We need a six-axis robot arm with a two-finger gripper that our customers can build into their own products. They're machine builders. The arm will stand beside a press or a packing line, with people working next to it and no fence. So it has to feel contact at the tool well below 100 N, and it will be assessed to ISO 10218-1 and ISO/TS 15066. Plan on 5,000 a year.

It should reach 1300 mm from the shoulder axis to the centre of the last joint, and carry 12.5 kg there, gripper included. Base and shoulder should do 100°/s, the other joints 150°/s. Every joint should turn 300° each way, the elbow 140°. It has to repeat to 0.1 mm. Arm and gripper together stay under 40 kg, so two people can lift them in. The gripper opens to 85 mm, squeezes with at least 200 N, closes within a second and keeps hold of the part if the power fails. The arm must hold its pose then too: from standstill the tool may sink 50 mm at most. The halls are dusty with the odd splash and reach 40 °C, so IP54.

What it has to fit: the base goes on four M8 bolts on a 170 mm circle, with two opposite 8 mm pins on the same circle, midway between bolts. The tool side is ISO 9409-1-50-4-M6, plus an M8 eight-pin socket with 24 V and at least 1 A. Our control box feeds 48 V, 350 W in steady running and 13 A at peaks. Our customers' fitters must be able to swap a joint on site with hand tools, and we want few kinds of joint on the spares shelf.

# The design

**What the stretched arm asks**

The worst case is the arm level and straight. I make the upper arm 612.7 mm, the forearm 571.55 and the step to the last joint 119.85, so the load hangs 1304 mm from the shoulder. The payload alone asks 12.5 × 9.81 × 1.304 = 160 N m. I estimate that the arm's own weight adds about 141, so the shoulder must hold roughly 301 N m and the elbow 138. At wrist 1 the load on the tool face has a lever of 167 mm at most, or 20.5 N m.

Six identical joints would suit the spares shelf best. But the gear, motor and bearings of a shoulder-sized joint weigh 4.3 kg, against 1.0 kg for a wrist-sized one. Three big ones at the wrist add 9.9 kg, nearly 120 N m at the shoulder, and take the arm past 40 kg. So I use three sizes of one design: two large joints (150 mm across), one medium (117) and three small (91). Each is a T with a cap at one end, the turning output at the other and a side port for the next link.

**Inside a joint**

A planetary gear with one arcminute of play would let the tool wander 0.38 mm at full reach, and at the base no weight takes up that play. I take strain wave gears of 101 to 1, each with its own crossed roller bearing and an absolute encoder on the output. A large frameless motor gives 4.3 N m, so with 70% efficiency the joint holds 4.3 × 101 × 0.7 = 304 N m. The medium joint holds 148 and the small one 46. The controller's peaks are 330, 150 and 56 N m. At 120°/s the large motor turns at 2,020 rpm; at 180°/s the others turn at 3,030.

If the drives sat in the control box, eighteen phase wires and all the encoder leads would have to pass the base joint. With a drive board in every joint, seven wires go as far as the elbow and five beyond it. They run through hollow motor shafts, inside nylon guard tubes of 18, 15 and 12 mm bore, and are held on both sides of each joint. A full turn each way then only twists the free length.

**Stopping without power**

A plain friction brake needs a coil that beats its clamping spring, 290 N in the large joint. Instead a small spring lifts a 6 mm pin between the arms of a steel star, and a 2 W solenoid pushes it back. The star is clamped between two lined plates, so a hard stop slips at 2 × 0.35 × 290 N × 21 mm, a little over 4.2 N m. At the joint that is about 425 N m, and at 70% efficiency the gear's own friction makes it 425 / 0.7 = 607: above what the load asks, but past the gear's repeated peak of 433 N m. Its limit for rare shocks has to be found, and hard stops have to be tested.

Six arms let a large joint fall 60°/101 = 0.6° before it catches. The others have four arms and fall 0.9°. Added up over the stretched arm, the fingertips sink about 34 mm at worst.

**Shells, tubes and seams**

A large housing milled from solid would start as a block of over 10 kg and end as a shell with 4 mm walls. Pressure die casting can't use the sand core that forms the room round the motor, and its trapped gas blisters in heat treatment. At 5,000 to 10,000 of each kind a year, gravity die casting in A356 on a sand core fits, followed by T6 and machining. The castings are stressed most in their clamp grooves. In the shoulder's I estimate 57 MPa, or 67 when it is bent sideways, against about 80 that the metal endures, so its port's neck is 12 mm thick and the groove has a 1 mm radius. Strain gauges must confirm it.

The two long links are drawn 6063 tubes, 110 × 3 and 86 × 2.5 mm, bonded onto turned 6061 ends. The upper tube weighs 1.1 kg. Carbon fibre might halve that, but so near the shoulder it saves under 2 N m.

A ring of screws at each seam would need room for a tool all round the arm. I use twenty teeth with 30° flanks, drawn together by a split V-clamp with two screws. One wider tooth allows only one position. At 607 N m, where the brake slips, the large teeth push apart with about 19 kN. Two M6 screws at 10 kN each press the seam together with π × 10 / tan 38.5° = 39 kN, friction included. A rubber band covers the clamp. Where the seam turns, the band's edge runs on a PTFE ring.

The caps are injection-moulded from ASA, each with a moulded gasket. The base, output flanges and tool parts are turned and milled. The clutch plates and the base lid are stamped. Metal on metal would let splashes in under the base, so the lid presses on a ring of silicone sponge, with eight screws to keep the thin sheet from bowing.

**The hand**

The tool flange carries the ISO face on a three-spoke aluminium flexure with strain gauges, which feels contact. A range of 100 N would be used up by the full payload, which weighs 123. With 100 N of contact on top that makes 223 N, and at levers of 165 and 188 mm the two ask 20 + 19 = 39 N m. So I set the amplifiers for 250 N and 45 N m, and the controller subtracts the load.

For the fingers, a spur train would need its own brake to keep hold of the part. A worm between two bronze sectors locks itself: its lead angle is 4.4°, and friction of 0.1 holds up to 5.7°. The gear motor's 1.9 N m × 36 × 0.42 gives 28.7 N m, and two fingers at 235 N on 57.15 mm links need 26.9. The links swing 46° and keep the pads parallel. If an inner bar meets the work first, the fingertip curls round it against a spring. The palm halves are pressure die-cast, and the finger links are milled. The seam between the halves needs a bead of silicone sealant, which isn't in the model yet.

At full force the pads would pinch a hand with 235 N, or 235 / cos 40° = 307 N wide open, and ISO/TS 15066 allows 140. So until the gap between them is within 4 mm of the part's width, the gripper's board must hold the motor to 1.5 A, for which its software is still to be written. That gives 0.6 N m × 36 × 0.42 = 9.1 N m, or 79 N at the pads with the links upright. Wide open the links lean 40°, and it is 79 / cos 40° = 103 N. But a hand in the place of a missing part, and as thick, would still meet the full force.

**Assembly and service**

Each joint is built and tested on the bench: stator, shaft and rear plate from the cap end, gear and output flange from the other, then brake and board. The arm grows from the base up, with the wires threaded at each seam. To swap a joint, a fitter props up the arm beyond it, takes off the caps, unplugs the wires, cuts their ties and pushes the contacts out of the plugs, which are too wide for the guard tubes. Then the bands roll aside and two clamp screws open each seam.

**Where it stands against the brief**

- Reach: met, 1304 mm against 1300.
- Payload: missed at the worst place. With the load centred over the last joint, the shoulder needs 301 of its 304 N m and the elbow 138 of 148. My estimate of the weight is too rough for such margins, so they have to be worked out from weighed parts and tried at 40 °C. With the tool pointing on along the arm and the load 150 mm beyond the flange, about 18 N m are added. That passes the shoulder's continuous torque and the elbow's peak of 150, so such loads must be derated. The large gear also bears only 281 N m averaged over its turns, so full-reach lifts must alternate with lighter moves. The controller must average each gear's load over its turns and refuse cycles past its limit. Lifting at 301 N m and returning with the 0.9 kg hand alone, at 141 + 12 = 153, averages ∛((301³ + 153³) / 2) = 249 N m, but acceleration comes on top and has to be worked out for each cycle.
- Speed: the joints reach 120 and 180°/s, but the target is missed at the worst place. Lifting the full load at full reach at 100°/s takes 301 × 1.75 / 0.7 = 750 W, and the supply peaks at 624. That leaves 83°/s at most, before the motors' copper losses.
- Acceleration there is low as well. The 29 N m left at the shoulder give the payload's 21 kg m² less than 1.4 rad/s², so the controller must slow such moves.
- Turning: met at the joints, 360° each way against 300° and 160° at the elbow against 140°, though the surface under the base, or the hand meeting the forearm, can stop the arm sooner. There are no hard stops, so the wires rely on the controller's count. How that count outlasts a power cut has to be worked out, and the wires' life in twist tested.
- Repeating to 0.1 mm: to be tested.
- Mass: met, 33.5 + 0.9 = 34.4 kg against 40.
- Steady 350 W: to be tested on real cycles.
- IP54: missed at the gripper, whose palm is open round the knuckles and unsealed at its seam. The rest of the arm is to be tested.
- 40 °C: to be tested.
- Base and tool faces: met, with four M8 holes and two 8 mm pin seats on 170 mm, and four M6 threads on 50 mm. The socket gives 24 V at 1.5 A.
- Gripper: it opens 85.3 mm by geometry, but an error of 0.2° at the milled stops would use up that margin, so the opening is to be measured, and the stops milled deeper if it falls short. 235 N, closing in 0.6 s and self-locking are calculated, and to be tested with real grease.
- Sinking: 34 mm by geometry, to be tested under load.
- Contact sensing: to be tested. The range of 250 N takes the full payload and 100 N of contact, 123 + 100 = 223 N, but whether a light contact shows beside that load must be tried.
- Both safety standards: missed. Each drive board has one processor, the control box's only source, so a second safety channel is missing. A hand in a missing part's place can still be pinched with the full force, and a hand caught between the pads when the power fails can't be freed, because the worm has no hand release. The rest is to be tested, and so is how hard the closing pads strike a hand.
- Joint swap: three sizes to stock, though one small joint has a longer port. Refitting the contacts is slow, and the time on site is to be tested.
- 5,000 a year: not costed. The worm sectors' curved teeth are milled gap by gap, which is slow for 10,000 pieces, so hobbing them has to be worked out.

The model that follows still lacks these changes, and its release waits for all seven points:

1. Give each drive board a second processor that reads one encoder and can stop the motor. Its circuit, and room for it on the small board, have to be worked out.
2. Give the worm a hand release. It has to be worked out where a key can reach the worm past a trapped hand.
3. Thicken the shoulder port's neck until its groove sees at most 80 / 1.5 = 53 MPa. At 67 it misses that. A thicker neck narrows the wires' way, so the two have to be worked out together.
4. Seal the palm's seam, and put boots round the knuckles. Their shape has to follow the links through 46°.
5. Ask the buyer: may full-reach lifts be slower, or can the box peak at 750 / 48 = 15.6 A plus copper losses? May they alternate with lighter moves, and loads beyond the flange be derated? If not, shoulder and elbow need stronger gears and motors.
6. Keep the full force off a hand that lies in a missing part's place. It has to be worked out how the gripper can tell the two apart.
7. Get the gears' limits for rare shocks from their maker. If a slipping brake passes them, its disc spring must be weaker.

design.py (build123d, millimetres) builds the pieces and their assembly, and ends with product, the parts list, where each made piece names the folder of its shop programs. Its other words: bodies: what moves as one, the first standing still; joins: how the copies of a body hold; joints: a tree, each at 0 in the pose drawn; stops: copies that meet at the end of a range; loops: pins that close a linkage; couples: gears, screws, belts and cables; followers: pushed along until they touch; springs: their two ends; order: each copy with the way it comes from, and how far; show: about six seconds of the product at work; stands: false if it is held, hung or bolted down; mounted: what a wall, door or bench holds; yearly: how many are made in a year; spec: the ratings, loads, sizes and flows of such a product; drives: what moves each axis; tools: tool points with their payload; harnesses: wires and cables with their ends, holds and runs, cut to length; tolerances: datums, sizes and fits that matter, by piece. Part 1 of 4:

FILE: design.py
"""Six-axis collaborative arm, 1300 mm reach, 12.5 kg payload, with an 85 mm two-finger gripper."""
import math
from collections import defaultdict
from functools import cache
from types import SimpleNamespace

from build123d import *


# ---------------------------------------------------------------- axes
SHOULDER_HEIGHT = 180.7
UPPER_ARM, FOREARM = 612.7, 571.55
UPPER_OFFSET, FORE_OFFSET, WRIST_OFFSET = 176, 39.3, 174.15  # beside the base axis
WRIST_2, WRIST_3 = 119.85, 116.55
POSE = {"base": -35, "shoulder": 20, "elbow": 68, "wrist 1": 2, "wrist 2": 0, "wrist 3": 11}
TRAVEL, ELBOW_TRAVEL = 360, 160  # each way from the stretched arm; the elbow's module turns 360 too, but the arm meets itself


# ---------------------------------------------------------------- joint modules
class Module(SimpleNamespace):
    """The sizes of one joint module. Its z runs from the output to the cap, its x to the side port."""

    __hash__ = object.__hash__

    def __init__(s, **sizes):
        super().__init__(**sizes)
        s.neck_r = s.lip_r - s.lip_high
        s.port_bore_r = s.neck_r - s.wall
        s.throat_r = s.neck_r - s.neck_wall
        s.clamp_r = s.r - BAND_SUNK - BAND_THICK
        s.sleeve_r = s.stator_r + s.wall
        s.rib_r = s.stator_r + 5
        s.plate_r = s.r - s.wall - 0.8
        s.gasket_r = s.r - GASKET_INSET
        s.star_seat_r = s.circlip[0] / 2
        s.gear_bore_r = s.gear_r + 0.04
        s.rated = round(s.torque * RATIO * EFFICIENCY)
        s.cam_seat_r = s.bearing[0] / 2 + 0.5
        # levels along z, from the output upward
        s.mouth = -s.out + s.band / 2 + SLIDE_THICK
        s.gear_face = -s.out + s.flange
        s.ring_face = s.mouth + SLIDE_LIP + 0.3
        s.gear_heads = s.ring_face + s.screw + 0.3
        s.flange_heads = -s.out + s.screw + 0.5
        s.front_bearing = s.gear_face + PILOT
        s.nose = s.front_bearing - SNAP_THICK - SNAP_EDGE
        s.cam = s.gear_face + GEAR_PLATE + 1
        s.race = s.cam + 2
        s.key = s.cam + (s.face - 1) / 2
        s.gear_seat = s.gear_face + s.gear_long
        s.ring_back = s.gear_seat - SPLINE_FLANGE
        s.floor = s.gear_seat + s.partition
        s.ledge = s.floor + SCREW_LEDGE
        s.stack_low = s.floor + 1.5 + s.winding
        s.stack_high = s.stack_low + s.stack
        s.shelf = s.stack_high + s.winding + 3
        s.deck = s.shelf + PLATE_THICK
        s.rear_bearing = s.deck - PLATE_SHOULDER - WAVE_ROOM - s.bearing[2]
        s.clutch = s.deck + CLUTCH_CLEAR
        s.star = s.clutch + CLUTCH_PLATE + LINING
        s.clutch_top = s.star + STAR_THICK + LINING + CLUTCH_PLATE
        s.disc_top = s.clutch_top + s.disc[3] - DISC_SQUEEZE * (s.disc[3] - s.disc[2])
        s.clip = s.disc_top + CLUTCH_SHIM
        s.board = s.deck + SPACER
        s.shaft_end = s.board - READ_HEAD - READER_GAP - CODE_RING_WEB
        s.solenoid_r = s.brake_r + ROD_OFFSET


# toothed, clamped seams
TEETH, FLANK, KEY_TOOTH, TOOTH_CLEAR, SEAM_GAP = 20, 30, 2, 0.3, 0.2  # one tooth is KEY_TOOTH wider
SLOPE = math.tan(math.radians(FLANK))
CLAMP_SLIT, CLAMP_CLEAR = 3, 0.5
BAND_THICK, BAND_SUNK, BAND_STRETCH, BAND_EDGE, PORT_SUNK = 1.2, 0.2, 0.3, 0.2, 0.4
SLIDE_THICK, SLIDE_LIP, SLIDE_WALL = 0.8, 2, 1.5
CAST_STOCK = 1.2
CAST_FILLET = 3  # the castings are A356-T6, which endures about 80 MPa and yields at 185; the stretched, loaded arm gives 57 in the shoulder's clamp groove
SCREW_LEDGE = 5  # thickens the partition under the gear's screws, so that they hold by 2.5 diameters or more

# gear, motor, brake and encoders
RATIO, EFFICIENCY, GEAR_SCREWS, FLANGE_SCREWS, ROLLERS, GEAR_PLATE, SPLINE_FLANGE, PILOT = 101, 0.7, 12, 16, 36, 9, 3, 2
CLOCKING_HOLE = 3.1  # in the gear's output ring: the flange's pilot centres it, and its dowel only clocks it
KEY, KEY_LONG, KEY_SUNK = 2, 8, 1.2  # DIN 6885 A
SLOTS, POLES, AIR_GAP, STATOR_RIM, TOOTH_SHOE = 18, 16, 0.6, 2, 1.3
PLATE_THICK, PLATE_SPIGOT, PLATE_SHOULDER, WAVE_ROOM, WAVE_THICK, WAVE_SQUEEZE = 6, 1.5, 1.5, 0.8, 0.5, 0.2
BEARING_LIP, BEARING_LAND, SNAP_THICK, SNAP_WIDE, SNAP_SUNK, SNAP_EDGE = 1.5, 1.8, 1.2, 1.75, 0.4, 1.2  # the front bearing takes the wave generator's thrust both ways: 207 N at most
SEAL_LEAD_IN = (0.8, 2.2)  # 20 degrees
CODE_RING_THICK, CODE_RING_WEB, READ_HEAD, READER_GAP = 2.2, 1, 2, 0.7
STAR_THICK, STAR_ROOT, STAR_TIP, STAR_SHORT = 2, 9, 3, 0.3  # at full speed the gap between two arms takes 3.5 ms or more to pass the pin
CLUTCH_CLEAR, CLUTCH_PLATE, LINING_SHEET, LINING_BOND, LINING_WIDE = 0.5, 1.2, 0.5, 0.06, 4
LINING = LINING_SHEET + LINING_BOND  # with its glue line and the plate's zinc
DISC_SQUEEZE, CLUTCH_SHIM = 0.7, 0.3  # each stack is gauged and gets 0 to 0.6 of shim, which sets the disc within 0.05 on the flat top of its curve
BRAKE_PIN, BRAKE_PIN_LONG, BRAKE_PIN_PLAY, BRAKE_STROKE, ROD_OFFSET = 6, 8.5, 0.15, 3, 1.5  # the solenoid's rod stands outside the star's tips
GUIDE, GUIDE_HEAD, GUIDE_HEAD_HIGH, GUIDE_FLOOR, GUIDE_VENT = 10, 12, 1.5, 1, 2
SPRING_OUTER, SPRING_WIRE, SPRING_BORE, BRAKE_SPRING = 3.2, 0.3, 3.5, 6.5
SPRING_COILS, SPRING_FREE = 7, 10.4  # 0.4 N with the pin out, 1.9 N with it in: a hot solenoid overcomes it, and it lifts the pin between two arms at full speed
SOLENOID_R, SOLENOID_HIGH, SOLENOID_NOSE, SOLENOID_POLE, SOLENOID_CAP, PLUNGER_R, ROD_R = 6.5, 18, 3.8, 6, 1, 3, 1
SPACER, BOARD_THICK, STUD, GUARD_WALL, GUARD_STEP, GUARD_FOOT = 14, 1.6, 6, 1, 0.25, 1.4
SPACER_ANGLES = (60, 180, 300)
MOTOR_LEAD_ANGLE, READER_LEAD_ANGLE, BRAKE_ANGLE, READ_HEAD_ANGLE = 120, 240, 270, 240
WIRE_NOTCH, MOTOR_NOTCH, LEAD_NOTCH, LEAD_HOLE = 20, 13, 9, 4

# caps
CAP_WALL, CAP_LIP_OUT, CAP_BEAD, CAP_DRAFT, CAP_GAP = 2.5, 1.5, 1.5, 0.6, 0.5  # the cap seats on its posts alone, its lip clear of the milled rim
GROOVE, GROOVE_ROOF, GASKET_INSET, GASKET, GASKET_SQUEEZE = 2.4, 1.5, 2.5, 1.6, 0.7  # milled rim, cap and gasket stray by 0.45 at worst
CAP_PADS = ((40, 24, -0.1), (22, 18, 0.5))  # width, height, and how far its foot stands beyond the housing

CLEARANCE = {2.5: 2.9, 3: 3.4, 4: 4.5, 5: 5.5, 6: 6.6, 8: 8.5}
HEAD = {2.5: 4.5, 3: 5.5, 4: 7, 5: 8.5, 6: 10}
PITCH = {2.5: 0.45, 3: 0.5, 4: 0.7, 5: 0.8, 6: 1}

# circlip: shaft, thickness and groove; disc, the brake's spring: outside, bore, thickness and free height; the linings' friction is 0.35
# gear screws are tightened to 7, 4 and 2 N m: 8, 6 and 4 kN, about half of what their threads in the castings bear
LARGE = Module(
    name="Large", r=75, out=90, port=86, band=14,
    seam=(21, 53, 80), crown=85, tilt=7, dome=900, cap_edge=11, cap_lip=5, recess=10,  # seam: at the back, the sides and the port
    post_r=66, posts={30: 60, 90: 50, 150: 40, 210: 40, 270: 50, 330: 60},  # cap screws: angle and length of each post
    wall=4, lip_r=60, lip_high=4, lip_tip=2.6, tooth=2, clamp_screw=(6, 20), clamp_screw_r=67, clamp_seat=7,
    end_wall=14, neck_wall=12, root=1,  # the wall behind a cast port's shoulder, its neck, and the radius in its clamp groove
    gear=32, gear_peak=433, gear_r=71, gear_long=44, bolt_r=65, race_r=56, roller=6, pitch_r=40.5, face=14,
    screw=5, gear_screw=50, flange=9, flange_bolt_r=44, flange_screw=10, partition=8,
    stator_r=57.5, gap_r=43, rotor_r=36, stack=25, stator_tooth=7.2, yoke=3.6, winding=7.5, torque=4.3, rpm=2100, amps=18,
    bearing=(30, 42, 7), seal=(35, 47, 7), shaft_bore=22, guard=20, plate_screw=4, ribs=(60, 180, 300),
    circlip=(28, 1.5, 26.6), flats=26, clutch_r=23, shim=40, arms=6, disc=(44, 28.3, 0.7, 1.7),  # 290 N: the brake slips at 4.2 N m, 425 at the joint
    brake_r=30.5, code_r=29, board_r=60, spacer_r=50, ties=dict(shaft=90, port=330), peak=330, speed=120,
    grams=dict(outer=1330, output=1290, rollers=55, spline=210, cam=330, stack=460, windings=290, rotor=320, bearing=26))
MEDIUM = Module(
    name="Medium", r=58.5, out=68, port=68, band=13,
    seam=(8, 38, 62), crown=70, tilt=6, dome=600, cap_edge=10, cap_lip=5, recess=8,
    post_r=50.5, posts={45: 42, 135: 35, 225: 35, 315: 42},
    wall=4, lip_r=45.5, lip_high=3.5, lip_tip=2.4, tooth=1.8, clamp_screw=(5, 16), clamp_screw_r=51.5, clamp_seat=6,
    end_wall=11, neck_wall=8, root=1,
    gear=25, gear_peak=204, gear_r=55, gear_long=34, bolt_r=50, race_r=43, roller=4.5, pitch_r=32, face=11,
    screw=4, gear_screw=40, flange=8, flange_bolt_r=31, flange_screw=10, partition=7,
    stator_r=42.5, gap_r=31.5, rotor_r=25.5, stack=20, stator_tooth=5.2, yoke=2.6, winding=5, torque=2.1, rpm=3100, amps=13,
    bearing=(25, 37, 7), seal=(30, 40, 5), shaft_bore=19, guard=17, plate_screw=3, ribs=(30, 150, 210, 330),
    circlip=(22, 1.2, 21), flats=20.8, clutch_r=19, shim=30, arms=4, disc=(36, 22.3, 0.55, 1.35),  # 160 N: the brake slips at 1.9 N m, 195 at the joint
    brake_r=27, code_r=24, board_r=45, spacer_r=38, ties=dict(shaft=45), peak=150, speed=180,
    grams=dict(outer=680, output=590, rollers=24, spline=120, cam=160, stack=210, windings=130, rotor=140, bearing=22))
SMALL = Module(
    name="Small", r=45.5, out=62, port=WRIST_2 - 62, band=9,
    seam=(15, 34, 49), crown=57, tilt=3, dome=400, cap_edge=12, cap_lip=4.5, recess=7,
    post_r=38, posts={60: 35, 180: 30, 300: 35},
    wall=3.5, lip_r=35.5, lip_high=2.5, lip_tip=1.5, tooth=1.1, clamp_screw=(3, 12), clamp_screw_r=40, clamp_seat=5,
    end_wall=5, neck_wall=4, root=0.75,
    gear=20, gear_peak=107, gear_r=42, gear_long=29, bolt_r=38, race_r=32.5, roller=3.2, pitch_r=25.5, face=9,  # its rings are made to the arm's drawing, 84 across for the catalogue's 90
    screw=3, gear_screw=35, flange=6.5, flange_bolt_r=22.5, flange_screw=8, partition=5,
    stator_r=30, gap_r=21.5, rotor_r=16.5, stack=14, stator_tooth=3.3, yoke=1.8, winding=4.5, torque=0.65, rpm=3100, amps=4,
    bearing=(20, 32, 7), seal=(24, 32, 4), shaft_bore=15.5, guard=14, plate_screw=3, ribs=(30, 150, 210, 330),
    circlip=(18, 1.2, 17), flats=17.1, clutch_r=16, shim=25, arms=4, disc=(28, 18.3, 0.4, 1),  # 85 N: the brake slips at 0.8 N m, 85 at the joint
    brake_r=24.5, code_r=19, board_r=34, spacer_r=29, ties=dict(shaft=60, port=300), peak=56, speed=180,
    grams=dict(outer=340, output=270, rollers=9, spline=65, cam=85, stack=95, windings=75, rotor=68, bearing=18))
MODULES = (LARGE, MEDIUM, SMALL)
LONG_PORT = WRIST_OFFSET - FORE_OFFSET - SMALL.out  # the second wrist housing has a longer neck
BEND = UPPER_OFFSET - FORE_OFFSET - MEDIUM.out  # from the corner of the elbow bend to each of its seams

# ---------------------------------------------------------------- base: 190 across, four M8 on 170, two 8 H7 pin seats
BASE_R, BASE_RIM, BASE_SEAM = 95, 20, SHOULDER_HEIGHT - LARGE.out
BASE_BOLT_R, POCKET_R, POCKET_FLARE, BASE_PIN, BASE_PIN_DEEP, BASE_PIN_SLOT, BASE_PIN_ANGLE = 85, 8.5, 52, 8, 9, 2, 135
PRY_NOTCH = (8, 2)
BASE_ROOM_R, LID_R, LID_SUNK, LID_THICK, LID_SCREW_R = 62, 75, 5, 1.5, 66.5
LID_GASKET, LID_GASKET_FREE, LID_SCREWS = 1, 1.5, 8  # the gasket also seals outside the earth screw's pocket
GLAND, GLAND_PITCH, GLAND_Z, GLAND_SEAT, GLAND_ANGLE, BASE_CABLE = 20, 1.5, 24, 90, 135, 10
EARTH_R, EARTH_ANGLE, EARTH_Z, EARTH_POCKET, EARTH_LUG = 65, 70, 12, 11, 0.8  # the pocket's floor is left bare

# ---------------------------------------------------------------- arm tubes and their flared ends
UPPER_TUBE_R, UPPER_TUBE_WALL, FORE_TUBE_R, FORE_TUBE_WALL = 55, 3, 43, 2.5
SPIGOT, SPIGOT_WALL, GLUE_LINE, TUBE_SKIM = 25, 2.9, 0.1, 0.4  # the tubes' ends are bored
TUBE_PIN, TUBE_KEY_Z, TUBE_SLOT = 5, 6.5, 9.8  # a dowel lies in each spigot, and clocks it in a short slot of the tube
LAND, LAND_HIGH, LAND_PRESS = 4, 0.25, 0.04  # at each spigot's root a bare land, pressed into the tube's bare mouth, centres the glue line and earths the tube
SHOULDER_END = SimpleNamespace(s=LARGE, r=UPPER_TUBE_R, wall=UPPER_TUBE_WALL, flare=23, long=32, key=0)
ELBOW_END = SimpleNamespace(s=MEDIUM, r=UPPER_TUBE_R, wall=UPPER_TUBE_WALL, flare=13, long=20, key=0)
FORE_END = SimpleNamespace(s=MEDIUM, r=FORE_TUBE_R, wall=FORE_TUBE_WALL, flare=20, long=28, key=90)
WRIST_END = SimpleNamespace(s=SMALL, r=FORE_TUBE_R, wall=FORE_TUBE_WALL, flare=11, long=17, key=0)
UPPER_TUBE = UPPER_ARM - LARGE.port - MEDIUM.port - SHOULDER_END.long - ELBOW_END.long
FORE_TUBE = FOREARM - BEND - SMALL.port - FORE_END.long - WRIST_END.long

# ---------------------------------------------------------------- tool flange, z from its seam
TOOL_FACE, TOOL_R, TOOL_BODY, TOOL_EDGE, TOOL_GAP = WRIST_3 - SMALL.out, 45.2, 48, 2, 0.3
ISO_BOSS, ISO_RECESS, ISO_DEEP, ISO_CIRCLE, ISO_SCREW, ISO_THREAD, ISO_PIN = 63, 31.5, 6, 50, 6, 8, 6  # ISO 9409-1-50-4-M6
SOCKET_Z, SOCKET_SEAT, SOCKET_SEAT_WIDE, SOCKET_FLAT = 18, 40.5, 15, 43.8  # M8 socket, IEC 61076-2-104
SOCKET, SOCKET_ACROSS, SOCKET_SHANK, SOCKET_WALL, SOCKET_NUT = 8, 7, 16, 12, (10, 3)  # two flats on its shank clock the key, and a nut inside locks it
SOCKET_LEAD_IN, SOCKET_LEAD_ANGLE, SOCKET_LEAD_EDGES, SOCKET_LAND = 0.8, 20, (0.1, 0.5), 1.4  # the O-ring's way in (ISO 3601-2), and the bore that it seals on
SOCKET_CORD, SOCKET_GLAND, NUT_SEAT = 1, (9.5, SOCKET_LEAD_IN + SOCKET_LAND), (20, 25)  # an O-ring under its collar, and the flat for the nut
TOOL_ROOM_R, TOOL_LEDGE, TOOL_BOARD_R, TOOL_BOARD_SCREW_R = 27.5, 28, 34.5, 31
FLEXURE_Z, FLEXURE_THICK, FLEXURE_R, FLEXURE_SCREW_R, FLEXURE_HEADS = 37, 6, 42.5, 39, 8
HUB_R, HUB_BORE, HUB_SCREW_R, SPOKE_END, SPOKE, SPOKE_ANGLES = 25, 20, 20.5, 34.5, 7, (30, 150, 270)
HUB_TOP, SENSOR_DOWELS = FLEXURE_Z + FLEXURE_THICK + 0.6, (90, 210, 330)
DOWEL_SLIP_HOLE, DOWEL_POSITION = 3.05, 0.02  # the dowels are pressed into the flexure, and slip into tool body and tool plate
SEAL_Z, SEAL_CORD, SEAL_ROOM, SEAL_GROOVE = (HUB_TOP + TOOL_BODY) / 2, 1.5, 1.2, 2  # the O-ring is squeezed a fifth between tool plate and body
TOOL_BOARD_ANGLES, GAUGE_HOLE_R, GAUGE_HOLE, TOOL_TIE = (90, 210, 330), 22.3, 10, (20, 210)

# ---------------------------------------------------------------- gripper, z from the coupling's face, x across the fingers
GRIP_R, COUPLING, COUPLING_SKIRT, COUPLING_RIM, GRIP_SPIGOT_R, COUPLING_FLAT, COUPLING_FLAT_Z = 37.5, 11, 3, 3, 36, 35, -0.8
LEAD_Z, LEAD_BORE, LEAD_BUSH, LEAD_FLAT, CONTACT_Y, CONTACT_POCKET = -4.2, 6, (9, 6, 3), (4.2, 1.2), -6, (18, 26, 7.5)
CONTACT_PEGS, PEG_DEEP = {-5: 2, 5: 3}, 1.5  # x and diameter: two unlike pegs place and clock the contact block
COVER_HOLES = 10  # two open threads for the plug's cover, an accessory that this arm runs without
INDEX_R, INDEX_HIGH, INDEX_NOTCH = 34.3, 6, 3.2  # turned round, the gripper lands on this pin before its contacts meet
PALM_SCREWS, PALM_SCREW_SEAT, COUPLING_HEADS = (26.5, 19), 30, 7.2
OVERSIZE = 0.02  # press fit of the pivots that can be drawn out
PALM_ROUND, PALM_HALF, PALM_TOP, PALM_WALL, PALM_EDGE = 33, 14.5, 86.5, 2.5, 3
PALM_SIDE = [(32, 28), (32, 39, 8), (40, 55, 9), (20, 87.3, 5)]  # x, z and corner radius
PALM_PAD, PALM_PAD_CORNER, LAMP_Z = (26, 22, 3), 2.5, 7.5
BULKHEAD, MOTOR_NOSE, MOTOR_FLANGE, MOTOR_SCREWS, GRIP_SPACER, GRIP_BOARD_R = (29, 33), 20, 2.4, (26.5, 7), 22, 32.5
MOTOR_R, MOTOR_LONG = 24, 20  # a flat motor of 0.21 N m peak, 13 long, and one planetary stage, 7 long; the output's bearings lie in the nose
MOTOR_PAD, PALM_STOCK, STOP_SPAN, STOP_THICK = (61, 23, 5.5), 0.4, (13, 20), 4
GRIP_BOARD_Z = BULKHEAD[0] - MOTOR_FLANGE - GRIP_SPACER - BOARD_THICK
HALF_SCREWS = (10.5, 81)
KNUCKLE_PIVOT, BAR_PIVOT = Vector(30.6, 54.9), Vector(12.7, 61.4)
LINK, LINK_ANGLE, KNUCKLE, KNUCKLE_ANGLE, FINGER_TRAVEL, CURL = 57.15, 95.7, 31.75, 39.5, 46, 29
PIN, BUSH, BUSH_LONG, SLEEVE, SLEEVE_LONG, SIDE_PLAY = 5, 6, 4, 7, 10, 0.15
PIN_SLIP_HOLE = 5.03  # the knuckles' pivots are pressed into the rear palm, and the front palm slips over them
BUSH_PRESS, BUSH_PLAY = 0.04, 0.08  # pressed in, a bush closes to 5.08 and leaves 0.06 to 0.07 on its pin
KNUCKLE_WIDE, KNUCKLE_EDGE, EYE_R, OUTER_WIDE, CARRIER_WIDE, CARRIER_TOP = 12, 5.5, 4.5, 27, 15, 7
INNER_WIDE, INNER_TIP_WIDE, INNER_THICK, INNER_WEB, INNER_EDGE, INNER_TIP_EDGE = 39, 31, 11, (33, 48), 0.6, 41
TIP_LONG, TIP_WIDE, TIP_THICK, TIP_SKIN, BLADE_WIDE, TIP_SCREW_X, TIP_PIN_Z, TIP_SEAT, TIP_EDGE = 37.5, 22, 7, 1.5, 17, 5.8, 4.7, 4, 0.7
GEAR_MODULE, SECTOR_TEETH, SECTOR_SPAN, SECTOR_ANGLE, SECTOR_PIN, BACKLASH = 1.25, 36, 75, 163.5, 11.5, 0.12  # the dowel lies between pivot and teeth, and passes 1170 N
SECTOR_WIDE, SECTOR_HUB, SECTOR_STEP, SECTOR_WAIST, THROAT_R = 10, 6, 16.5, 5, 9  # at full grip 600 N on each sector: 135 MPa at the root and, run in, 330 on the flanks
SECTOR_EYE, KNUCKLE_EYE, KNUCKLE_TAIL, SLEEVE_PRESS = 6.5, 7.5, 4.5, 0.02  # radii; the grip's 13.5 N m cross the pivot in the knuckle's cheeks: 135 MPa there at most, and 62 in the bronze hub
SECTOR_R, WORM_LEAD = GEAR_MODULE * SECTOR_TEETH / 2, math.pi * GEAR_MODULE
SECTOR_ROOT_R, SECTOR_TIP_R = SECTOR_R - 1.25 * GEAR_MODULE, SECTOR_R + GEAR_MODULE
WORM_R, WORM_HUB, WORM_THREAD, WORM_BORE, WORM_BORE_DEEP, WORM_SCREW_Z = KNUCKLE_PIVOT.X - SECTOR_R, 41.5, (48, 64), 6, 9, 45
THRUST_R, THRUST_HIGH, WORM_SHIM, WORM_BUSH_R, WORM_BUSH_LONG = 6, 4.5, 0.5, 4, 6
THRUST_Z = WORM_THREAD[1] + WORM_SHIM + THRUST_HIGH
COIL_R, COIL_WIRE, COIL_PITCH, COIL_TURNS, COIL_LEGS, COIL_SLOT, COIL_ROOM, COIL_PRELOAD = 3.3, 0.8, 0.9, 6, (11, 8), 7, 5, 30


def polar(r, angle, z=0):
    return Vector(r * math.cos(math.radians(angle)), r * math.sin(math.radians(angle)), z)


ELBOW_PIVOT = KNUCKLE_PIVOT + polar(KNUCKLE, KNUCKLE_ANGLE)
HEEL_PIVOT, TIP_PIVOT = KNUCKLE_PIVOT + polar(LINK, LINK_ANGLE), BAR_PIVOT + polar(LINK, LINK_ANGLE)
HEEL = HEEL_PIVOT - TIP_PIVOT
OUTER_BAR = (HEEL_PIVOT - ELBOW_PIVOT).length
OUTER_ANGLE, HEEL_ANGLE = Vector(1, 0).get_angle(HEEL_PIVOT - ELBOW_PIVOT), Vector(1, 0).get_angle(-HEEL)
COIL_WRAP = 360 * COIL_TURNS + HEEL_ANGLE - OUTER_ANGLE
COIL_HALF = COIL_PITCH * COIL_WRAP / 720

# ================================================================ sketches and features that many pieces share
UP = (Align.CENTER, Align.CENTER, Align.MIN)
DOWN = (Align.CENTER, Align.CENTER, Align.MAX)
FLIP = Rot(180, 0, 0)


def outline(points):
    """A closed sketch. A third number rounds that corner, or chamfers it if it is negative."""
    with BuildSketch() as sketch:
        with BuildLine():
            Polyline(*[p[:2] for p in points], close=True)
        make_face()
        for x, y, size in (p for p in points if len(p) == 3):
            corner = sketch.vertices().sort_by_distance((x, y, 0))[0]
            fillet(corner, size) if size > 0 else chamfer(corner, -size)
    return sketch.sketch


def section(points):
    """A half section (radius, z), ready to be revolved about z."""
    return Plane.XZ * outline(points)


def ring(inner, outer, low, high, edge=0):
    """The half section of a plain ring, with its corners chamfered by edge."""
    return [(*p, -edge) if edge and p[0] else p for p in ((inner, low), (outer, low), (outer, high), (inner, high))]


def mirrored(points):
    """An outline's half and its mirror image across the y axis."""
    return [*points, *[(-p[0], *p[1:]) for p in reversed(points)]]


def circle_of(r, count, z=0, start=0):
    return [polar(r, start + k * 360 / count, z) for k in range(count)]


def corners(x, y, z=0):
    return [Vector(i * x, k * y, z) for i, k in ((1, 1), (-1, 1), (-1, -1), (1, -1))]


def holes(kind, d, depth, way, places, through=False, pitch=None):
    """A pattern of like holes (drill, ream, tap or sink) that start at the places and run along way."""
    return SimpleNamespace(kind=kind, d=d, depth=depth, way=Vector(way), places=[Vector(p) for p in places], through=through, pitch=pitch)


def drills(patterns):
    """The room that patterns of holes take. Under a blind thread the core hole goes on for two pitches."""
    rooms = []
    for h in patterns:
        pitch = h.pitch or PITCH.get(h.d)
        for place in h.places:
            rooms.append(Solid.make_cylinder(h.d / 2, h.depth, Plane(place, z_dir=h.way)))
            if h.kind == "tap" and not h.through:
                rooms.append(Solid.make_cylinder((h.d - pitch) / 2, h.depth + 2 * pitch, Plane(place, z_dir=h.way)))
    return rooms


def lip(s, seam=0, way=1):
    """The half section of a seam's flange, from its bore over the clamp's lip to the root of its neck."""
    steps = ((s.port_bore_r, SEAM_GAP), (s.lip_r, SEAM_GAP), (s.lip_r, s.lip_tip), (s.neck_r, s.lip_tip + s.lip_high * SLOPE), (s.neck_r, s.band / 2))
    return [(r, seam + way * z) for r, z in steps]


def tooth_half_width(s, z, k):
    return (s.tooth - z) / SLOPE + (KEY_TOOTH / 2 if k == 0 else 0)


@cache
def seam_teeth(s, hollows=False):
    """The teeth of a seam, pointing up from z = 0, or the hollows that they seat in. They touch on their flanks only."""
    top = s.tooth if hollows else s.tooth - TOOTH_CLEAR
    with BuildPart() as teeth:
        for k in range(TEETH):
            flanks = mirrored([(tooth_half_width(s, z, k), z) for z in (-SEAM_GAP, top)])
            extrude(Rot(0, 0, k * 360 / TEETH) * (Plane.YZ.offset(s.port_bore_r - 1) * outline(list(dict.fromkeys(flanks)))), s.lip_r - s.port_bore_r + 2, dir=polar(1, k * 360 / TEETH))
        if not hollows:
            revolve(section(ring(s.port_bore_r, s.lip_r, -1, s.tooth)), Axis.Z, mode=Mode.INTERSECT)
    return teeth.part


# ================================================================ housings
def port_seam(port):
    """The seam of a side port: z points into the housing, x through the wide hollow."""
    return Plane((port, 0, 0), (0, 0, 1), (-1, 0, 0)).location


def seam_arc(s):
    """The centre and radius of the curved seam between housing and cap, in x and z."""
    arc = Edge.make_three_point_arc(*zip((-s.r, 0, s.r), s.seam))
    return arc.arc_center, arc.radius


def on_seam(s, x):
    centre, radius = seam_arc(s)
    return centre.Y + math.sqrt(radius ** 2 - (x - centre.X) ** 2)


@cache
def under_seam(s, lift=0):
    """All that lies under the curved seam between housing and cap."""
    far = 3 * s.r
    back, middle, front = [(x, on_seam(s, x) + lift) for x in (-s.r - 6, 0, s.r + 6)]
    with BuildPart() as room:
        with BuildSketch(Plane.XZ):
            with BuildLine():
                ThreePointArc(back, middle, front)
                Polyline(front, (far, front[1]), (far, -far), (-far, -far), (-far, back[1]), back)
            make_face()
        extrude(amount=far, both=True)
    return room.part


def port_neck(s, end):
    """The side port out to x = end, with the blend that sweeps it into the barrel: tight in the crotches, broad on the flanks."""
    r, count = s.r - PORT_SUNK, 48
    crotch = 0.9 * (min(s.port - s.band / 2, -s.mouth) - s.r)

    def hoop(place):
        points = []
        for k in range(count):
            up, side, _ = polar(1, k * 360 / count)
            mitre, reach = math.hypot(up, 0.15 * side), crotch + 0.36 * s.r * side ** 2
            on_port, corner = Vector(mitre * (r + reach), r * side, r * up), Vector(mitre * r, r * side, r * up)
            on_barrel = Vector(up ** 2 / mitre * (r - 0.3), (r - 0.3) * side, (r + reach) * up)
            points.append(place(on_port, corner, on_barrel))
        return Wire([Edge.make_spline(points, periodic=True, parameters=list(range(count + 1)))])

    blend = [hoop(lambda a, b, c: a * (1 - t) ** 2 + b * 2 * t * (1 - t) + c * t * t) for t in (0, 0.25, 0.5, 0.75, 1)]
    mouth, root = hoop(lambda a, b, c: Vector(end, a.Y, a.Z)), hoop(lambda a, b, c: Vector(-5, 0.8 * c.Y, 0.8 * c.Z))
    skins = [Shell.make_loft(hoops) for hoops in ([mouth, blend[0]], blend, [blend[-1], root])]
    return Solid(Shell([Face(mouth), *[face for skin in skins for face in skin.faces()], Face(root)]))


def housing_skin(s, port, stock=0):
    """The solid T of barrel and side port, with stock on its mouth."""
    with BuildPart() as skin:
        Cylinder(s.r, 4 * s.r, rotation=(0, 0, 180))
        add(port_neck(s, port + 15))
        with Locations((port - s.band / 2, 0, s.mouth - stock)):
            Box(5 * s.r, 5 * s.r, 5 * s.r, align=(Align.MAX, Align.CENTER, Align.MIN), mode=Mode.INTERSECT)
        add(under_seam(s), mode=Mode.INTERSECT)
    return skin.part


def neck_bore(s):
    """Half section of a cast port's bore, from its seam inward: the neck thickens behind the hollows"""
    return [(s.port_bore_r, SEAM_GAP), (s.port_bore_r, s.lip_tip), (s.throat_r, s.band / 2 - 1)]


def port_room(s, seam, *inner_end):
    """A port's cored bore, and what follows it in half section"""
    with BuildPart() as room:
        revolve(section([(0, -5), (s.port_bore_r, -5), *neck_bore(s)[1:], *inner_end, (0, inner_end[-1][1])]), Axis.Z)
    return seam * Rot(0, 0, 180) * room.part


def gear_bell(s, port):
    """The plan of the bell round the gear. Where it nears the port's end wall, a web joins them and ends in two fillets"""
    end, bell = port - s.band / 2 - s.end_wall, s.r - 0.5
    with BuildSketch() as plan:
        if end - bell >= 2 * CAST_FILLET:
            Circle(bell)
        else:
            toe = polar(bell, math.degrees(math.acos((end - CAST_FILLET) / (bell + CAST_FILLET))))
            with BuildLine():
                RadiusArc((-bell, 0), toe, bell)
                blend = RadiusArc(toe, (end, toe.Y * (1 + CAST_FILLET / bell)), -CAST_FILLET)
                Polyline(blend @ 1, (end, s.r), (port + 5, s.r), (port + 5, 0))
                mirror(about=Plane.XZ)
            make_face()
    return plan.sketch


def housing_room(s, port):
    """The cored room round the stator's sleeve, open to the cap and to the port"""
    inside, bore = s.band / 2 + s.end_wall, s.r - PORT_SUNK - s.wall
    with BuildPart() as room:
        with Locations((0, 0, s.ledge)):
            Cylinder(s.r - s.wall, s.crown + 10 - s.ledge, align=UP, rotation=(0, 0, 180))
        add(port_room(s, port_seam(port), (s.throat_r, inside, s.wall / 2), (bore, inside, 2 * s.wall), (bore, port)))
        extrude(Pos(0, 0, s.ledge) * gear_bell(s, port), s.out, dir=(0, 0, -1), mode=Mode.SUBTRACT)
        add(port_room(s, port_seam(port), (s.throat_r, min(port - s.r, inside), CAST_FILLET)))
        with BuildSketch(Plane.XY.offset(s.ledge)) as sleeve:  # sleeve, with a rib for each screw of the rear plate
            Circle(s.sleeve_r)
            with Locations(*[Rot(0, 0, angle) for angle in s.ribs]):
                Rectangle(s.r - s.wall / 2, 2 * s.plate_screw + 1, align=(Align.MIN, Align.CENTER))
            fillet([v for v in sleeve.vertices() if abs(v.Y) > 1 and abs(math.hypot(v.X, v.Y) - s.sleeve_r) < 0.01], 2)
        extrude(amount=s.shelf + CAST_STOCK - s.ledge, mode=Mode.SUBTRACT)
    return room.part


def housing_bores(s):
    """Half section of the seats for gear, shaft seal and stator"""
    seal_r, seal_top, rim_r = s.seal[1] / 2, s.gear_seat + s.seal[2], s.stator_r - STATOR_RIM + 0.5
    return [(0, s.mouth), (s.gear_bore_r + 0.5, s.mouth), (s.gear_bore_r, s.mouth + 0.5), (s.gear_bore_r, s.gear_seat), (seal_r, s.gear_seat, -0.5), (seal_r, seal_top), (seal_r - 2, seal_top),
            (seal_r - 2, s.floor), (rim_r, s.floor), (rim_r, s.stack_low), (s.stator_r, s.stack_low), (s.stator_r, s.shelf - 0.5), (s.stator_r + 0.5, s.shelf),
            (s.plate_r + 0.4, s.shelf), (s.plate_r + 0.4, s.shelf + 2), (0, s.shelf + 2)]


def gear_bolts(s, z):
    return circle_of(s.bolt_r, GEAR_SCREWS, z, 180 / GEAR_SCREWS)


def housing_holes(s):
    return [holes("tap", s.screw, s.ledge - s.gear_seat, (0, 0, 1), gear_bolts(s, s.gear_seat), through=True),
            holes("drill", LEAD_HOLE, s.ledge - s.gear_seat, (0, 0, 1), [polar(s.bolt_r, READER_LEAD_ANGLE, s.gear_seat)], through=True),
            holes("tap", s.plate_screw, 8, (0, 0, -1), [polar(s.rib_r, a, s.shelf) for a in s.ribs])]


def seam_neck(s):
    """A neck with its lip and hollows, to stand on a cast end wall; z points into the casting."""
    shoulder = s.band / 2
    with BuildPart() as neck:
        revolve(section([*lip(s)[1:-2], *[(*corner, s.root) for corner in lip(s)[-2:]], (s.lip_r, shoulder), (s.lip_r, shoulder + 1), (s.throat_r, shoulder + 1), *neck_bore(s)[::-1]]), Axis.Z)
        add(seam_teeth(s, hollows=True), mode=Mode.SUBTRACT)
    return neck.part


def housing(s, port):
    with BuildPart() as part:
        add(housing_skin(s, port))
        add(housing_room(s, port), mode=Mode.SUBTRACT)
        add(port_seam(port) * seam_neck(s))
        revolve(section(housing_bores(s)), Axis.Z, mode=Mode.SUBTRACT)
        add(drills(housing_holes(s)), mode=Mode.SUBTRACT)
    return part.part


# ================================================================ caps
def cap_crown(s, inset=0):
    """The cap's body, inset from its outside: a tapered drum with a rounded, domed top that rises toward the port."""
    r, top, low = s.r - 0.8 - inset, s.crown - inset, s.seam[0] - 5
    with BuildPart() as drum:
        with BuildSketch(Plane.XZ) as half:
            with BuildLine():
                dome = RadiusArc((0, top), (r - 1.2, top - r * r / (2 * s.dome)), s.dome)
                Polyline(dome @ 1, (r, low), (0, low), dome @ 0)
            make_face()
            fillet(half.vertices().sort_by(Axis.Y)[-2], s.cap_edge - inset)
        revolve(axis=Axis.Z)
    return drum.part.transform_geometry(Matrix([[1, 0, 0, 0], [0, 1, 0, 0], [math.tan(math.radians(s.tilt)), 0, 1, 0]]))


def cap_recesses(s, grow=0):
    """The screw recesses, open to the rim; grown, they are the cups that carry them inside."""
    with BuildPart() as recesses:
        for angle, post in s.posts.items():
            with BuildSketch(Rot(0, 0, angle) * Pos(s.post_r + 7, 0, s.deck + post + CAP_WALL - grow)):
                SlotCenterToCenter(14, s.recess + 1.6 * grow)
            extrude(amount=20, taper=-2)
    return recesses.part


def cap_groove(s, wide=GROOVE):
    """The gasket's groove in the cap's lip"""
    with BuildPart() as groove:
        revolve(section(ring(s.gasket_r, s.gasket_r + wide, 0, 2 * s.r)), Axis.Z)
        add(under_seam(s, s.cap_lip - GROOVE_ROOF), mode=Mode.INTERSECT)
    return groove.part


def cap_room(s):
    with BuildPart() as room:
        add(cap_crown(s, CAP_WALL))
        add(cap_recesses(s, CAP_WALL), mode=Mode.SUBTRACT)
    return room.part


def cap_skin(s):
    with BuildPart() as skin:
        with BuildSketch():
            Circle(s.r + CAP_LIP_OUT)
        extrude(amount=2 * s.r, taper=CAP_DRAFT)
        add(under_seam(s, s.cap_lip), mode=Mode.INTERSECT)
        fillet(skin.faces().filter_by(GeomType.CYLINDER).edges(), CAP_BEAD)
        add(cap_crown(s) - cap_recesses(s))
        for wide, high, proud in CAP_PADS if s is SMALL else ():  # stepped pad on the back of the wrist caps
            pad = Solid.extrude((Plane.YZ * outline(mirrored([(wide / 2, s.seam[0]), (wide / 2 - 0.5, s.seam[0] + high, 1.5)]))).face(), (-2 * s.r, 0, 0))
            add(pad & Solid.make_cone(s.r + proud, s.r + proud - 1.6, s.crown))
        with Locations(*[polar(s.post_r, a, s.deck + post) for a, post in s.posts.items()]):
            Cylinder(CLEARANCE[3] / 2, 3 * CAP_WALL, mode=Mode.SUBTRACT)
    return skin.part


def cap(s):
    with BuildPart() as part:
        add(cap_skin(s))
        for room in (cap_room(s), under_seam(s, CAP_GAP), cap_groove(s)):
            add(room, mode=Mode.SUBTRACT)
    return part.part


def cap_gasket(s):
    """40 Shore A, drawn at its free height. It is bonded in the cap's groove, round the inner wall; squeezed by a sixth, it fills four fifths of the groove"""
    with BuildPart() as part:
        add(cap_groove(s, GASKET))
        add(under_seam(s, -GASKET_SQUEEZE), mode=Mode.SUBTRACT)
    return part.part


# ================================================================ seams
def turned(points, patterns=()):
    """A turned piece with its holes."""
    with BuildPart() as part:
        revolve(section(points), Axis.Z)
        if patterns:
            add(drills(patterns), mode=Mode.SUBTRACT)
    return part.part


def clamp_section(s):
    half, bore, root = s.band / 2 - 0.3, s.neck_r + CLAMP_CLEAR, s.lip_r + CLAMP_CLEAR
    side = [(root, s.lip_tip - CLAMP_CLEAR * SLOPE), (bore, s.lip_tip + (s.lip_high - CLAMP_CLEAR) * SLOPE), (bore, half), (s.clamp_r, half, -0.4)]
    return [*side, *[(p[0], -p[1], *p[2:]) for p in reversed(side)]]


def clamp_holes(s):
    d, x = s.clamp_screw[0], s.clamp_screw_r
    head = HEAD[d] + 0.5
    mouth = math.ceil(math.sqrt(s.clamp_r ** 2 - (x - head / 2) ** 2))
    return [holes("sink", head, mouth - s.clamp_seat, (0, -1, 0), [(x, mouth, 0)]),
            holes("drill", CLEARANCE[d], s.clamp_seat, (0, 1, 0), [(x, 0, 0)], through=True),
            holes("tap", d, s.clamp_screw[1] - s.clamp_seat + 2 * PITCH[d], (0, 1, 0), [(-x, 0, 0)])]


def clamp_relief(s):
    """A slot that takes away the feather edge where the counterbore breaks out."""
    half, end = round(0.38 * HEAD[s.clamp_screw[0]], 1), 0.55 * s.r
    return Plane.YZ.offset(s.clamp_screw_r) * outline([(s.clamp_seat, -half, 1.6), (end, -half), (end, half), (s.clamp_seat, half, 1.6)])


def clamp_half(s):
    with BuildPart() as part:
        revolve(section(clamp_section(s)), Axis.Z)
        split(bisect_by=Plane.ZX.offset(CLAMP_SLIT / 2))
        extrude(clamp_relief(s), s.r, dir=(1, 0, 0), mode=Mode.SUBTRACT)
        add(drills(clamp_holes(s)), mode=Mode.SUBTRACT)
    return part.part


def band_section(s):
    """Drawn into the clamp that it is stretched over, and into the two shoulders that its edges seal on."""
    half, bore, outer = s.band / 2 + BAND_EDGE, s.clamp_r - BAND_STRETCH, s.r - BAND_SUNK
    return [(bore, -half), (outer, -half, 0.5), (outer, half, 0.5), (bore, half)]


def slide_ring_section(s):
    bore, seat, low, top = s.gear_r - SLIDE_WALL, s.gear_bore_r + 0.04, s.mouth - SLIDE_THICK, s.mouth + SLIDE_LIP
    return [(bore, low), (s.r - 0.1, low), (s.r - 0.1, s.mouth), (seat, s.mouth), (seat, top, -0.3), (bore, top)]


# ================================================================ inside a module
def flange_bolts(s, z):
    return circle_of(s.flange_bolt_r, FLANGE_SCREWS, z, 180 / FLANGE_SCREWS)


def flange_dowel(s):
    return Vector(s.flange_bolt_r + 4, 0, s.gear_face)


def output_flange_section(s):
    pilot, relief, seat, bore = s.bearing[1] / 2 - 0.015, s.nose - 0.5, s.guard / 2 - GUARD_STEP, s.guard / 2 - GUARD_WALL
    return [(bore, -s.out + SEAM_GAP, 1), *lip(s, -s.out)[:-1], (s.neck_r, s.gear_face, -0.3), (pilot, s.gear_face), (pilot, s.front_bearing, -0.3),
            (pilot - BEARING_LAND, s.front_bearing), (pilot - BEARING_LAND, relief), (seat, relief, -0.3), (seat, GUARD_FOOT - s.out), (bore, GUARD_FOOT - s.out)]

def output_flange_holes(s):
    return [holes("sink", HEAD[s.screw] + 0.5, s.flange_heads + s.out, (0, 0, 1), flange_bolts(s, -s.out)),
            holes("drill", CLEARANCE[s.screw], s.flange, (0, 0, 1), flange_bolts(s, -s.out), through=True),
            holes("ream", 3, s.flange, (0, 0, 1), [flange_dowel(s) - (0, 0, s.flange)], through=True)]


def output_flange(s):
    with BuildPart() as part:
        revolve(section(output_flange_section(s)), Axis.Z)
        add(Pos(0, 0, -s.out) * FLIP * seam_teeth(s))
        add(drills(output_flange_holes(s)), mode=Mode.SUBTRACT)
    return part.part


def guard_tube_section(s):
    r, spigot, low, high = s.guard / 2, s.guard / 2 - GUARD_STEP - 0.02, GUARD_FOOT - s.out, s.board + BOARD_THICK + 0.5
    return [(r - GUARD_WALL, low, -0.2), (spigot, low, -0.3), (spigot, s.front_bearing), (r, s.front_bearing + 0.5), (r, high, -0.3), (r - GUARD_WALL, high, 0.6)]


def motor_shaft_section(s):
    bore, journal, cam, land, rotor = s.shaft_bore / 2, s.bearing[0] / 2 + 0.005, s.cam_seat_r - 0.015, s.seal[0] / 2, s.rotor_r - 0.02
    collar, shoulder, groove = s.stack_low - 2, s.bearing[0] / 2 + 1.6, s.circlip[2] / 2
    snap, low, high = s.bearing[0] / 2 - SNAP_SUNK, s.nose + SNAP_EDGE, s.front_bearing + 0.1
    return [(bore, s.nose), (journal, s.nose, -0.3), (journal, low), (snap, low), (snap, high), (journal, high), (journal, s.cam - 1), (cam, s.cam - 1), (cam, s.cam + s.face),
            (land - SEAL_LEAD_IN[0], s.cam + s.face), (land, s.cam + s.face + SEAL_LEAD_IN[1]),
            (land, collar - 2), (rotor + 1.5, collar - 2, -0.3), (rotor + 1.5, collar), (rotor, collar), (rotor, s.stack_high + 2, -0.5),
            (shoulder, s.stack_high + 2), (shoulder, s.rear_bearing), (journal, s.rear_bearing), (journal, s.clutch), (s.star_seat_r, s.clutch),
            (s.star_seat_r, s.clip - 0.1), (groove, s.clip - 0.1), (groove, s.clip + s.circlip[1]), (s.star_seat_r, s.clip + s.circlip[1]),
            (s.star_seat_r, s.shaft_end, -0.4), (bore, s.shaft_end)]


def key_place(s):
    """The floor of the shaft's keyway."""
    return Plane((s.cam_seat_r - KEY_SUNK, 0, s.key), (0, 0, 1), (1, 0, 0))


def motor_shaft(s):
    with BuildPart() as part:
        revolve(section(motor_shaft_section(s)), Axis.Z)
        with BuildSketch(key_place(s)):
            SlotOverall(KEY_LONG, KEY)
        extrude(amount=KEY, mode=Mode.SUBTRACT)
        with Locations((0, 0, s.clutch)), PolarLocations(s.flats / 2, 2):  # the flats that drive the clutch plates
            Box(5, s.flats, SPACER, align=(Align.MIN, Align.CENTER, Align.MIN), mode=Mode.SUBTRACT)
    return part.part


def rear_plate_section(s):
    seat, spigot, under = s.bearing[1] / 2, s.stator_r - 0.02, s.shelf - PLATE_SPIGOT
    return [(seat, s.rear_bearing, -0.4), (seat + 3, s.rear_bearing, -0.4), (seat + 3, under), (spigot, under, -0.3), (spigot, s.shelf), (s.plate_r, s.shelf, -0.4),
            (s.plate_r, s.deck, -0.4), (seat - 2, s.deck), (seat - 2, s.deck - PLATE_SHOULDER), (seat, s.deck - PLATE_SHOULDER)]


def rear_plate_holes(s):
    deep, down = PLATE_THICK + PLATE_SPIGOT, (0, 0, -1)
    return [holes("drill", CLEARANCE[s.plate_screw], PLATE_THICK, down, [polar(s.rib_r, a, s.deck) for a in s.ribs], through=True),
            holes("tap", 3, deep, down, [*[polar(s.post_r, a, s.deck) for a in s.posts], *[polar(s.spacer_r, a, s.deck) for a in SPACER_ANGLES]], through=True),
            holes("ream", GUIDE, deep, down, [polar(s.brake_r, BRAKE_ANGLE, s.deck)], through=True)]


def rear_plate_notches(s):
    """Ways for the arm's wires, the motor's leads and the output encoder's lead."""
    with BuildSketch() as notches:
        for angle, wide, root in ((0, WIRE_NOTCH, s.sleeve_r), (MOTOR_LEAD_ANGLE, MOTOR_NOTCH, s.gap_r + 0.5), (READER_LEAD_ANGLE, LEAD_NOTCH, s.bolt_r - 4)):
            with Locations(Rot(0, 0, angle) * Pos(root, 0)):
                RectangleRounded(s.plate_r + 8 - root, wide, 3.5, align=(Align.MIN, Align.CENTER))
    return notches.sketch


def rear_plate(s):
    with BuildPart() as part:
        revolve(section(rear_plate_section(s)), Axis.Z)
        extrude(Pos(0, 0, s.deck) * rear_plate_notches(s), -PLATE_THICK - PLATE_SPIGOT, mode=Mode.SUBTRACT)
        add(drills(rear_plate_holes(s)), mode=Mode.SUBTRACT)
    return part.part


def brake_star(s):
    """Small and light, because the pin stops it dead before its clutch slips."""
    tip, hub = s.brake_r - STAR_SHORT, s.clutch_r
    with BuildPart() as part:
        with BuildSketch() as star:
            Circle(hub)
            with PolarLocations(0, s.arms, 180 / s.arms):
                add(outline(mirrored([(STAR_ROOT / 2, hub - 1), (STAR_TIP / 2, tip, 0.6)])))
            fillet([v for v in star.vertices() if abs(math.hypot(v.X, v.Y) - hub) < 0.01], 2)
            Circle(s.star_seat_r + 0.15, mode=Mode.SUBTRACT)
        extrude(amount=STAR_THICK)
    return part.part


def clutch_plate_bore(s):
    with BuildSketch() as bore:
        Circle(s.star_seat_r + 0.1)
        Rectangle(s.flats + 0.15, 2 * s.clutch_r, mode=Mode.INTERSECT)
    return bore.sketch


def clutch_plate(s):
    with BuildPart() as part:
        Cylinder(s.clutch_r, CLUTCH_PLATE, align=UP)
        extrude(clutch_plate_bore(s), CLUTCH_PLATE, mode=Mode.SUBTRACT)
    return part.part


def brake_pin_section():
    r, bore = (BRAKE_PIN - BRAKE_PIN_PLAY) / 2, SPRING_BORE / 2
    return [(0, BRAKE_SPRING), (bore, BRAKE_SPRING), (bore, 0), (r, 0, -0.3), (r, BRAKE_PIN_LONG, -0.2), (0, BRAKE_PIN_LONG)]


def brake_pin_guide_section():
    """A steel cup, pressed into the rear plate, that spreads the star's blow; z from its floor."""
    seat, head, bore, under = GUIDE / 2 + 0.02, GUIDE_HEAD / 2, BRAKE_PIN / 2, BRAKE_PIN_LONG - GUIDE_HEAD_HIGH
    return [(GUIDE_VENT / 2, -GUIDE_FLOOR), (seat, -GUIDE_FLOOR, -0.4), (seat, under), (head, under), (head, BRAKE_PIN_LONG), (bore, BRAKE_PIN_LONG, -0.3), (bore, 0), (GUIDE_VENT / 2, 0)]


def make_brake_pin_guide():
    return turned(brake_pin_guide_section())


def make_brake_pin():
    return turned(brake_pin_section())


def make_brake_spring():
    return turned(ring(SPRING_OUTER / 2 - SPRING_WIRE, SPRING_OUTER / 2, 0, BRAKE_SPRING))


def drive_board(s):
    with BuildPart() as part:
        with BuildSketch():
            Circle(s.board_r)
            Circle(s.guard / 2 + 1, mode=Mode.SUBTRACT)
            with Locations(polar(s.solenoid_r, BRAKE_ANGLE)):
                Circle(3.1, mode=Mode.SUBTRACT)
            with Locations(*[polar(s.spacer_r, a) for a in SPACER_ANGLES]):
                Circle(1.6, mode=Mode.SUBTRACT)
        extrude(amount=BOARD_THICK)
    return part.part


# ================================================================ base, tubes and bend
BASE_TOP = Pos(0, 0, BASE_SEAM) * FLIP
GLAND_PLACE = Plane(polar(GLAND_SEAT, GLAND_ANGLE, GLAND_Z), (0, 0, 1), polar(1, GLAND_ANGLE)).location


def base_section():
    s, top = LARGE, BASE_SEAM - LARGE.band / 2
    return [*lip(s, BASE_SEAM, -1), (s.r - BAND_SUNK, top), (BASE_R, BASE_RIM, 10), (BASE_R, 0, -0.8), (LID_R + 0.3, 0, -0.5), (LID_R + 0.3, LID_SUNK),
            (BASE_ROOM_R, LID_SUNK), (BASE_ROOM_R, top - 14), (s.port_bore_r, top - 6)]


def base_pockets():
    """Four flared pockets that seat the mounting bolts."""
    apex = BASE_BOLT_R - POCKET_R / math.sin(math.radians(POCKET_FLARE))
    half = (BASE_R - apex) * math.tan(math.radians(POCKET_FLARE))
    with BuildSketch() as pockets:
        with PolarLocations(0, 4):
            add(outline([(apex, 0, POCKET_R), (BASE_R, -half), (BASE_R + 3, -half - 4), (BASE_R + 16, -half - 4), (BASE_R + 16, half + 4), (BASE_R + 3, half + 4), (BASE_R, half)]))
    return pockets.sketch


def base_pin_slot():
    with BuildSketch() as slot:
        with Locations(polar(BASE_BOLT_R, BASE_PIN_ANGLE + 180)):
            SlotCenterToCenter(BASE_PIN_SLOT, BASE_PIN, rotation=BASE_PIN_ANGLE)
    return slot.sketch


def base_pry_notch():
    with BuildSketch() as notch:
        SlotCenterPoint(polar(BASE_R, BASE_PIN_ANGLE + 180), polar(BASE_BOLT_R, BASE_PIN_ANGLE + 180), PRY_NOTCH[0])
    return notch.sketch


def base_earth_pocket():
    with BuildSketch() as pocket:
        SlotCenterPoint(polar(BASE_ROOM_R, EARTH_ANGLE), polar(EARTH_R, EARTH_ANGLE), EARTH_POCKET)
    return pocket.sketch


def base_holes():
    inward, seat = polar(-1, GLAND_ANGLE), GLAND_PLACE.position
    return [holes("drill", CLEARANCE[8], BASE_RIM, (0, 0, 1), circle_of(BASE_BOLT_R, 4), through=True),
            holes("ream", BASE_PIN, BASE_PIN_DEEP, (0, 0, 1), [polar(BASE_BOLT_R, BASE_PIN_ANGLE)]),
            holes("tap", 3, 7, (0, 0, 1), circle_of(LID_SCREW_R, LID_SCREWS, LID_SUNK)),
            holes("tap", 4, 10, (0, 0, 1), [polar(EARTH_R, EARTH_ANGLE, EARTH_Z)]),
            holes("sink", GLAND + 9, BASE_R - GLAND_SEAT, inward, [polar(BASE_R, GLAND_ANGLE, GLAND_Z)]),
            holes("drill", GLAND - 4, GLAND_SEAT - BASE_ROOM_R + 1, inward, [seat], through=True),
            holes("tap", GLAND, 12, inward, [seat], pitch=GLAND_PITCH)]


def make_base():
    with BuildPart() as part:
        revolve(section(base_section()), Axis.Z)
        add(BASE_TOP * seam_teeth(LARGE, hollows=True), mode=Mode.SUBTRACT)
        extrude(Pos(0, 0, BASE_RIM) * base_pockets(), BASE_SEAM, mode=Mode.SUBTRACT)
        extrude(base_pin_slot(), BASE_PIN_DEEP, mode=Mode.SUBTRACT)
        extrude(base_pry_notch(), PRY_NOTCH[1], mode=Mode.SUBTRACT)
        extrude(base_earth_pocket(), EARTH_Z, mode=Mode.SUBTRACT)
        add(drills(base_holes()), mode=Mode.SUBTRACT)
    return part.part


def make_base_lid():
    with BuildPart() as part:
        Cylinder(LID_R, LID_THICK, align=UP)
        with PolarLocations(LID_SCREW_R, LID_SCREWS):
            Hole(CLEARANCE[3] / 2)
    return part.part


def spigot_r(e):
    return e.r - e.wall + TUBE_SKIM - GLUE_LINE


def tube_key_place(e):
    """The floor of a spigot's keyway."""
    return Plane(polar(spigot_r(e) - KEY_SUNK, e.key, e.long + TUBE_KEY_Z), (0, 0, 1), polar(1, e.key))


def tube_end_bore(e):
    return round(spigot_r(e) - SPIGOT_WALL)


def tube_end_section(e):
    s, spigot, land = e.s, spigot_r(e), spigot_r(e) + GLUE_LINE + LAND_HIGH + LAND_PRESS
    rim, bore, end = s.r - BAND_SUNK, tube_end_bore(e), e.long + SPIGOT
    inside = [] if bore == s.port_bore_r else [(bore, s.band / 2 + 8), (s.port_bore_r, s.band / 2 + 4)]
    return [*lip(s), (rim, s.band / 2), (rim, s.band / 2 + 1.5, 1), (e.r, e.flare, 10), (e.r, e.long),
            (land, e.long), (land, e.long + LAND), (spigot, e.long + LAND + 1), (spigot, end, -0.8), (bore, end, -0.4), *inside]


def tube_end(e):
    with BuildPart() as part:
        revolve(section(tube_end_section(e)), Axis.Z)
        add(FLIP * seam_teeth(e.s))
        with BuildSketch(tube_key_place(e)):
            SlotOverall(KEY_LONG, KEY)
        extrude(amount=KEY, mode=Mode.SUBTRACT)
    return part.part


def make_shoulder_tube_end():
    return tube_end(SHOULDER_END)


def make_elbow_tube_end():
    return tube_end(ELBOW_END)


def make_forearm_tube_end():
    return tube_end(FORE_END)


def make_wrist_tube_end():
    return tube_end(WRIST_END)


def arm_tube_section(e, long):
    bore, seat, deep = e.r - e.wall, spigot_r(e) + GLUE_LINE, SPIGOT + 2
    end = [(bore, deep + 1), (seat, deep), (seat, LAND + 2), (seat + LAND_HIGH, LAND + 1), (seat + LAND_HIGH, 0, -0.4), (e.r, 0)]
    return [*end, *[(p[0], long - p[1], *p[2:]) for p in reversed(end)]]


def tube_pin_r(e):
    return spigot_r(e) - KEY_SUNK + KEY / 2


def arm_tube(e, long):
    with BuildPart() as part:
        revolve(section(arm_tube_section(e, long)), Axis.Z)
        with Locations(*[(tube_pin_r(e) + GLUE_LINE / 2, 0, z) for z in (0, long - TUBE_SLOT)]):
            Cylinder(KEY / 2, TUBE_SLOT, align=UP, mode=Mode.SUBTRACT)
    return part.part


def make_upper_tube():
    return arm_tube(SHOULDER_END, UPPER_TUBE)


def make_forearm_tube():
    return arm_tube(FORE_END, FORE_TUBE)


BEND_SEAMS = (Plane((0, -BEND, 0), (1, 0, 0), (0, 1, 0)).location, Pos(0, 0, BEND) * FLIP)
BEND_R = BEND - MEDIUM.band / 2


def bend_body(r):
    with BuildPart() as body:
        with BuildSketch(Plane.XY.offset(BEND_R)):
            Circle(r)
        revolve(axis=Axis((0, -BEND_R, BEND_R), (-1, 0, 0)), revolution_arc=90)
    return body.part


def bend_room():
    s, inside = MEDIUM, MEDIUM.band / 2 + MEDIUM.end_wall
    with BuildPart() as room:
        add(bend_body(s.r - PORT_SUNK - s.wall))
        for seam in BEND_SEAMS:
            split(bisect_by=Plane(seam).offset(inside))
        fillet(room.edges(), 2 * CAST_FILLET)
        add([port_room(s, seam, (s.throat_r, inside + 1)) for seam in BEND_SEAMS])
    return room.part


def make_elbow_bend():
    with BuildPart() as part:
        add(bend_body(MEDIUM.r - PORT_SUNK))
        add(bend_room(), mode=Mode.SUBTRACT)
        add([seam * seam_neck(MEDIUM) for seam in BEND_SEAMS])
    return part.part


# ================================================================ tool flange with its force sensor
SOCKET_PLACE = Plane((0, -SOCKET_SEAT, SOCKET_Z), (1, 0, 0), (0, -1, 0)).location


def tool_body_section():
    s, room = SMALL, TOOL_BOARD_R + 0.5
    return [*lip(s), (TOOL_R, s.band / 2), (TOOL_R, TOOL_BODY, -TOOL_EDGE), (FLEXURE_R + 0.35, TOOL_BODY), (FLEXURE_R, TOOL_BODY - 1), (FLEXURE_R, FLEXURE_Z), (room, FLEXURE_Z),
            (room, TOOL_LEDGE), (TOOL_ROOM_R, TOOL_LEDGE), (TOOL_ROOM_R, 8), (s.port_bore_r, 6)]
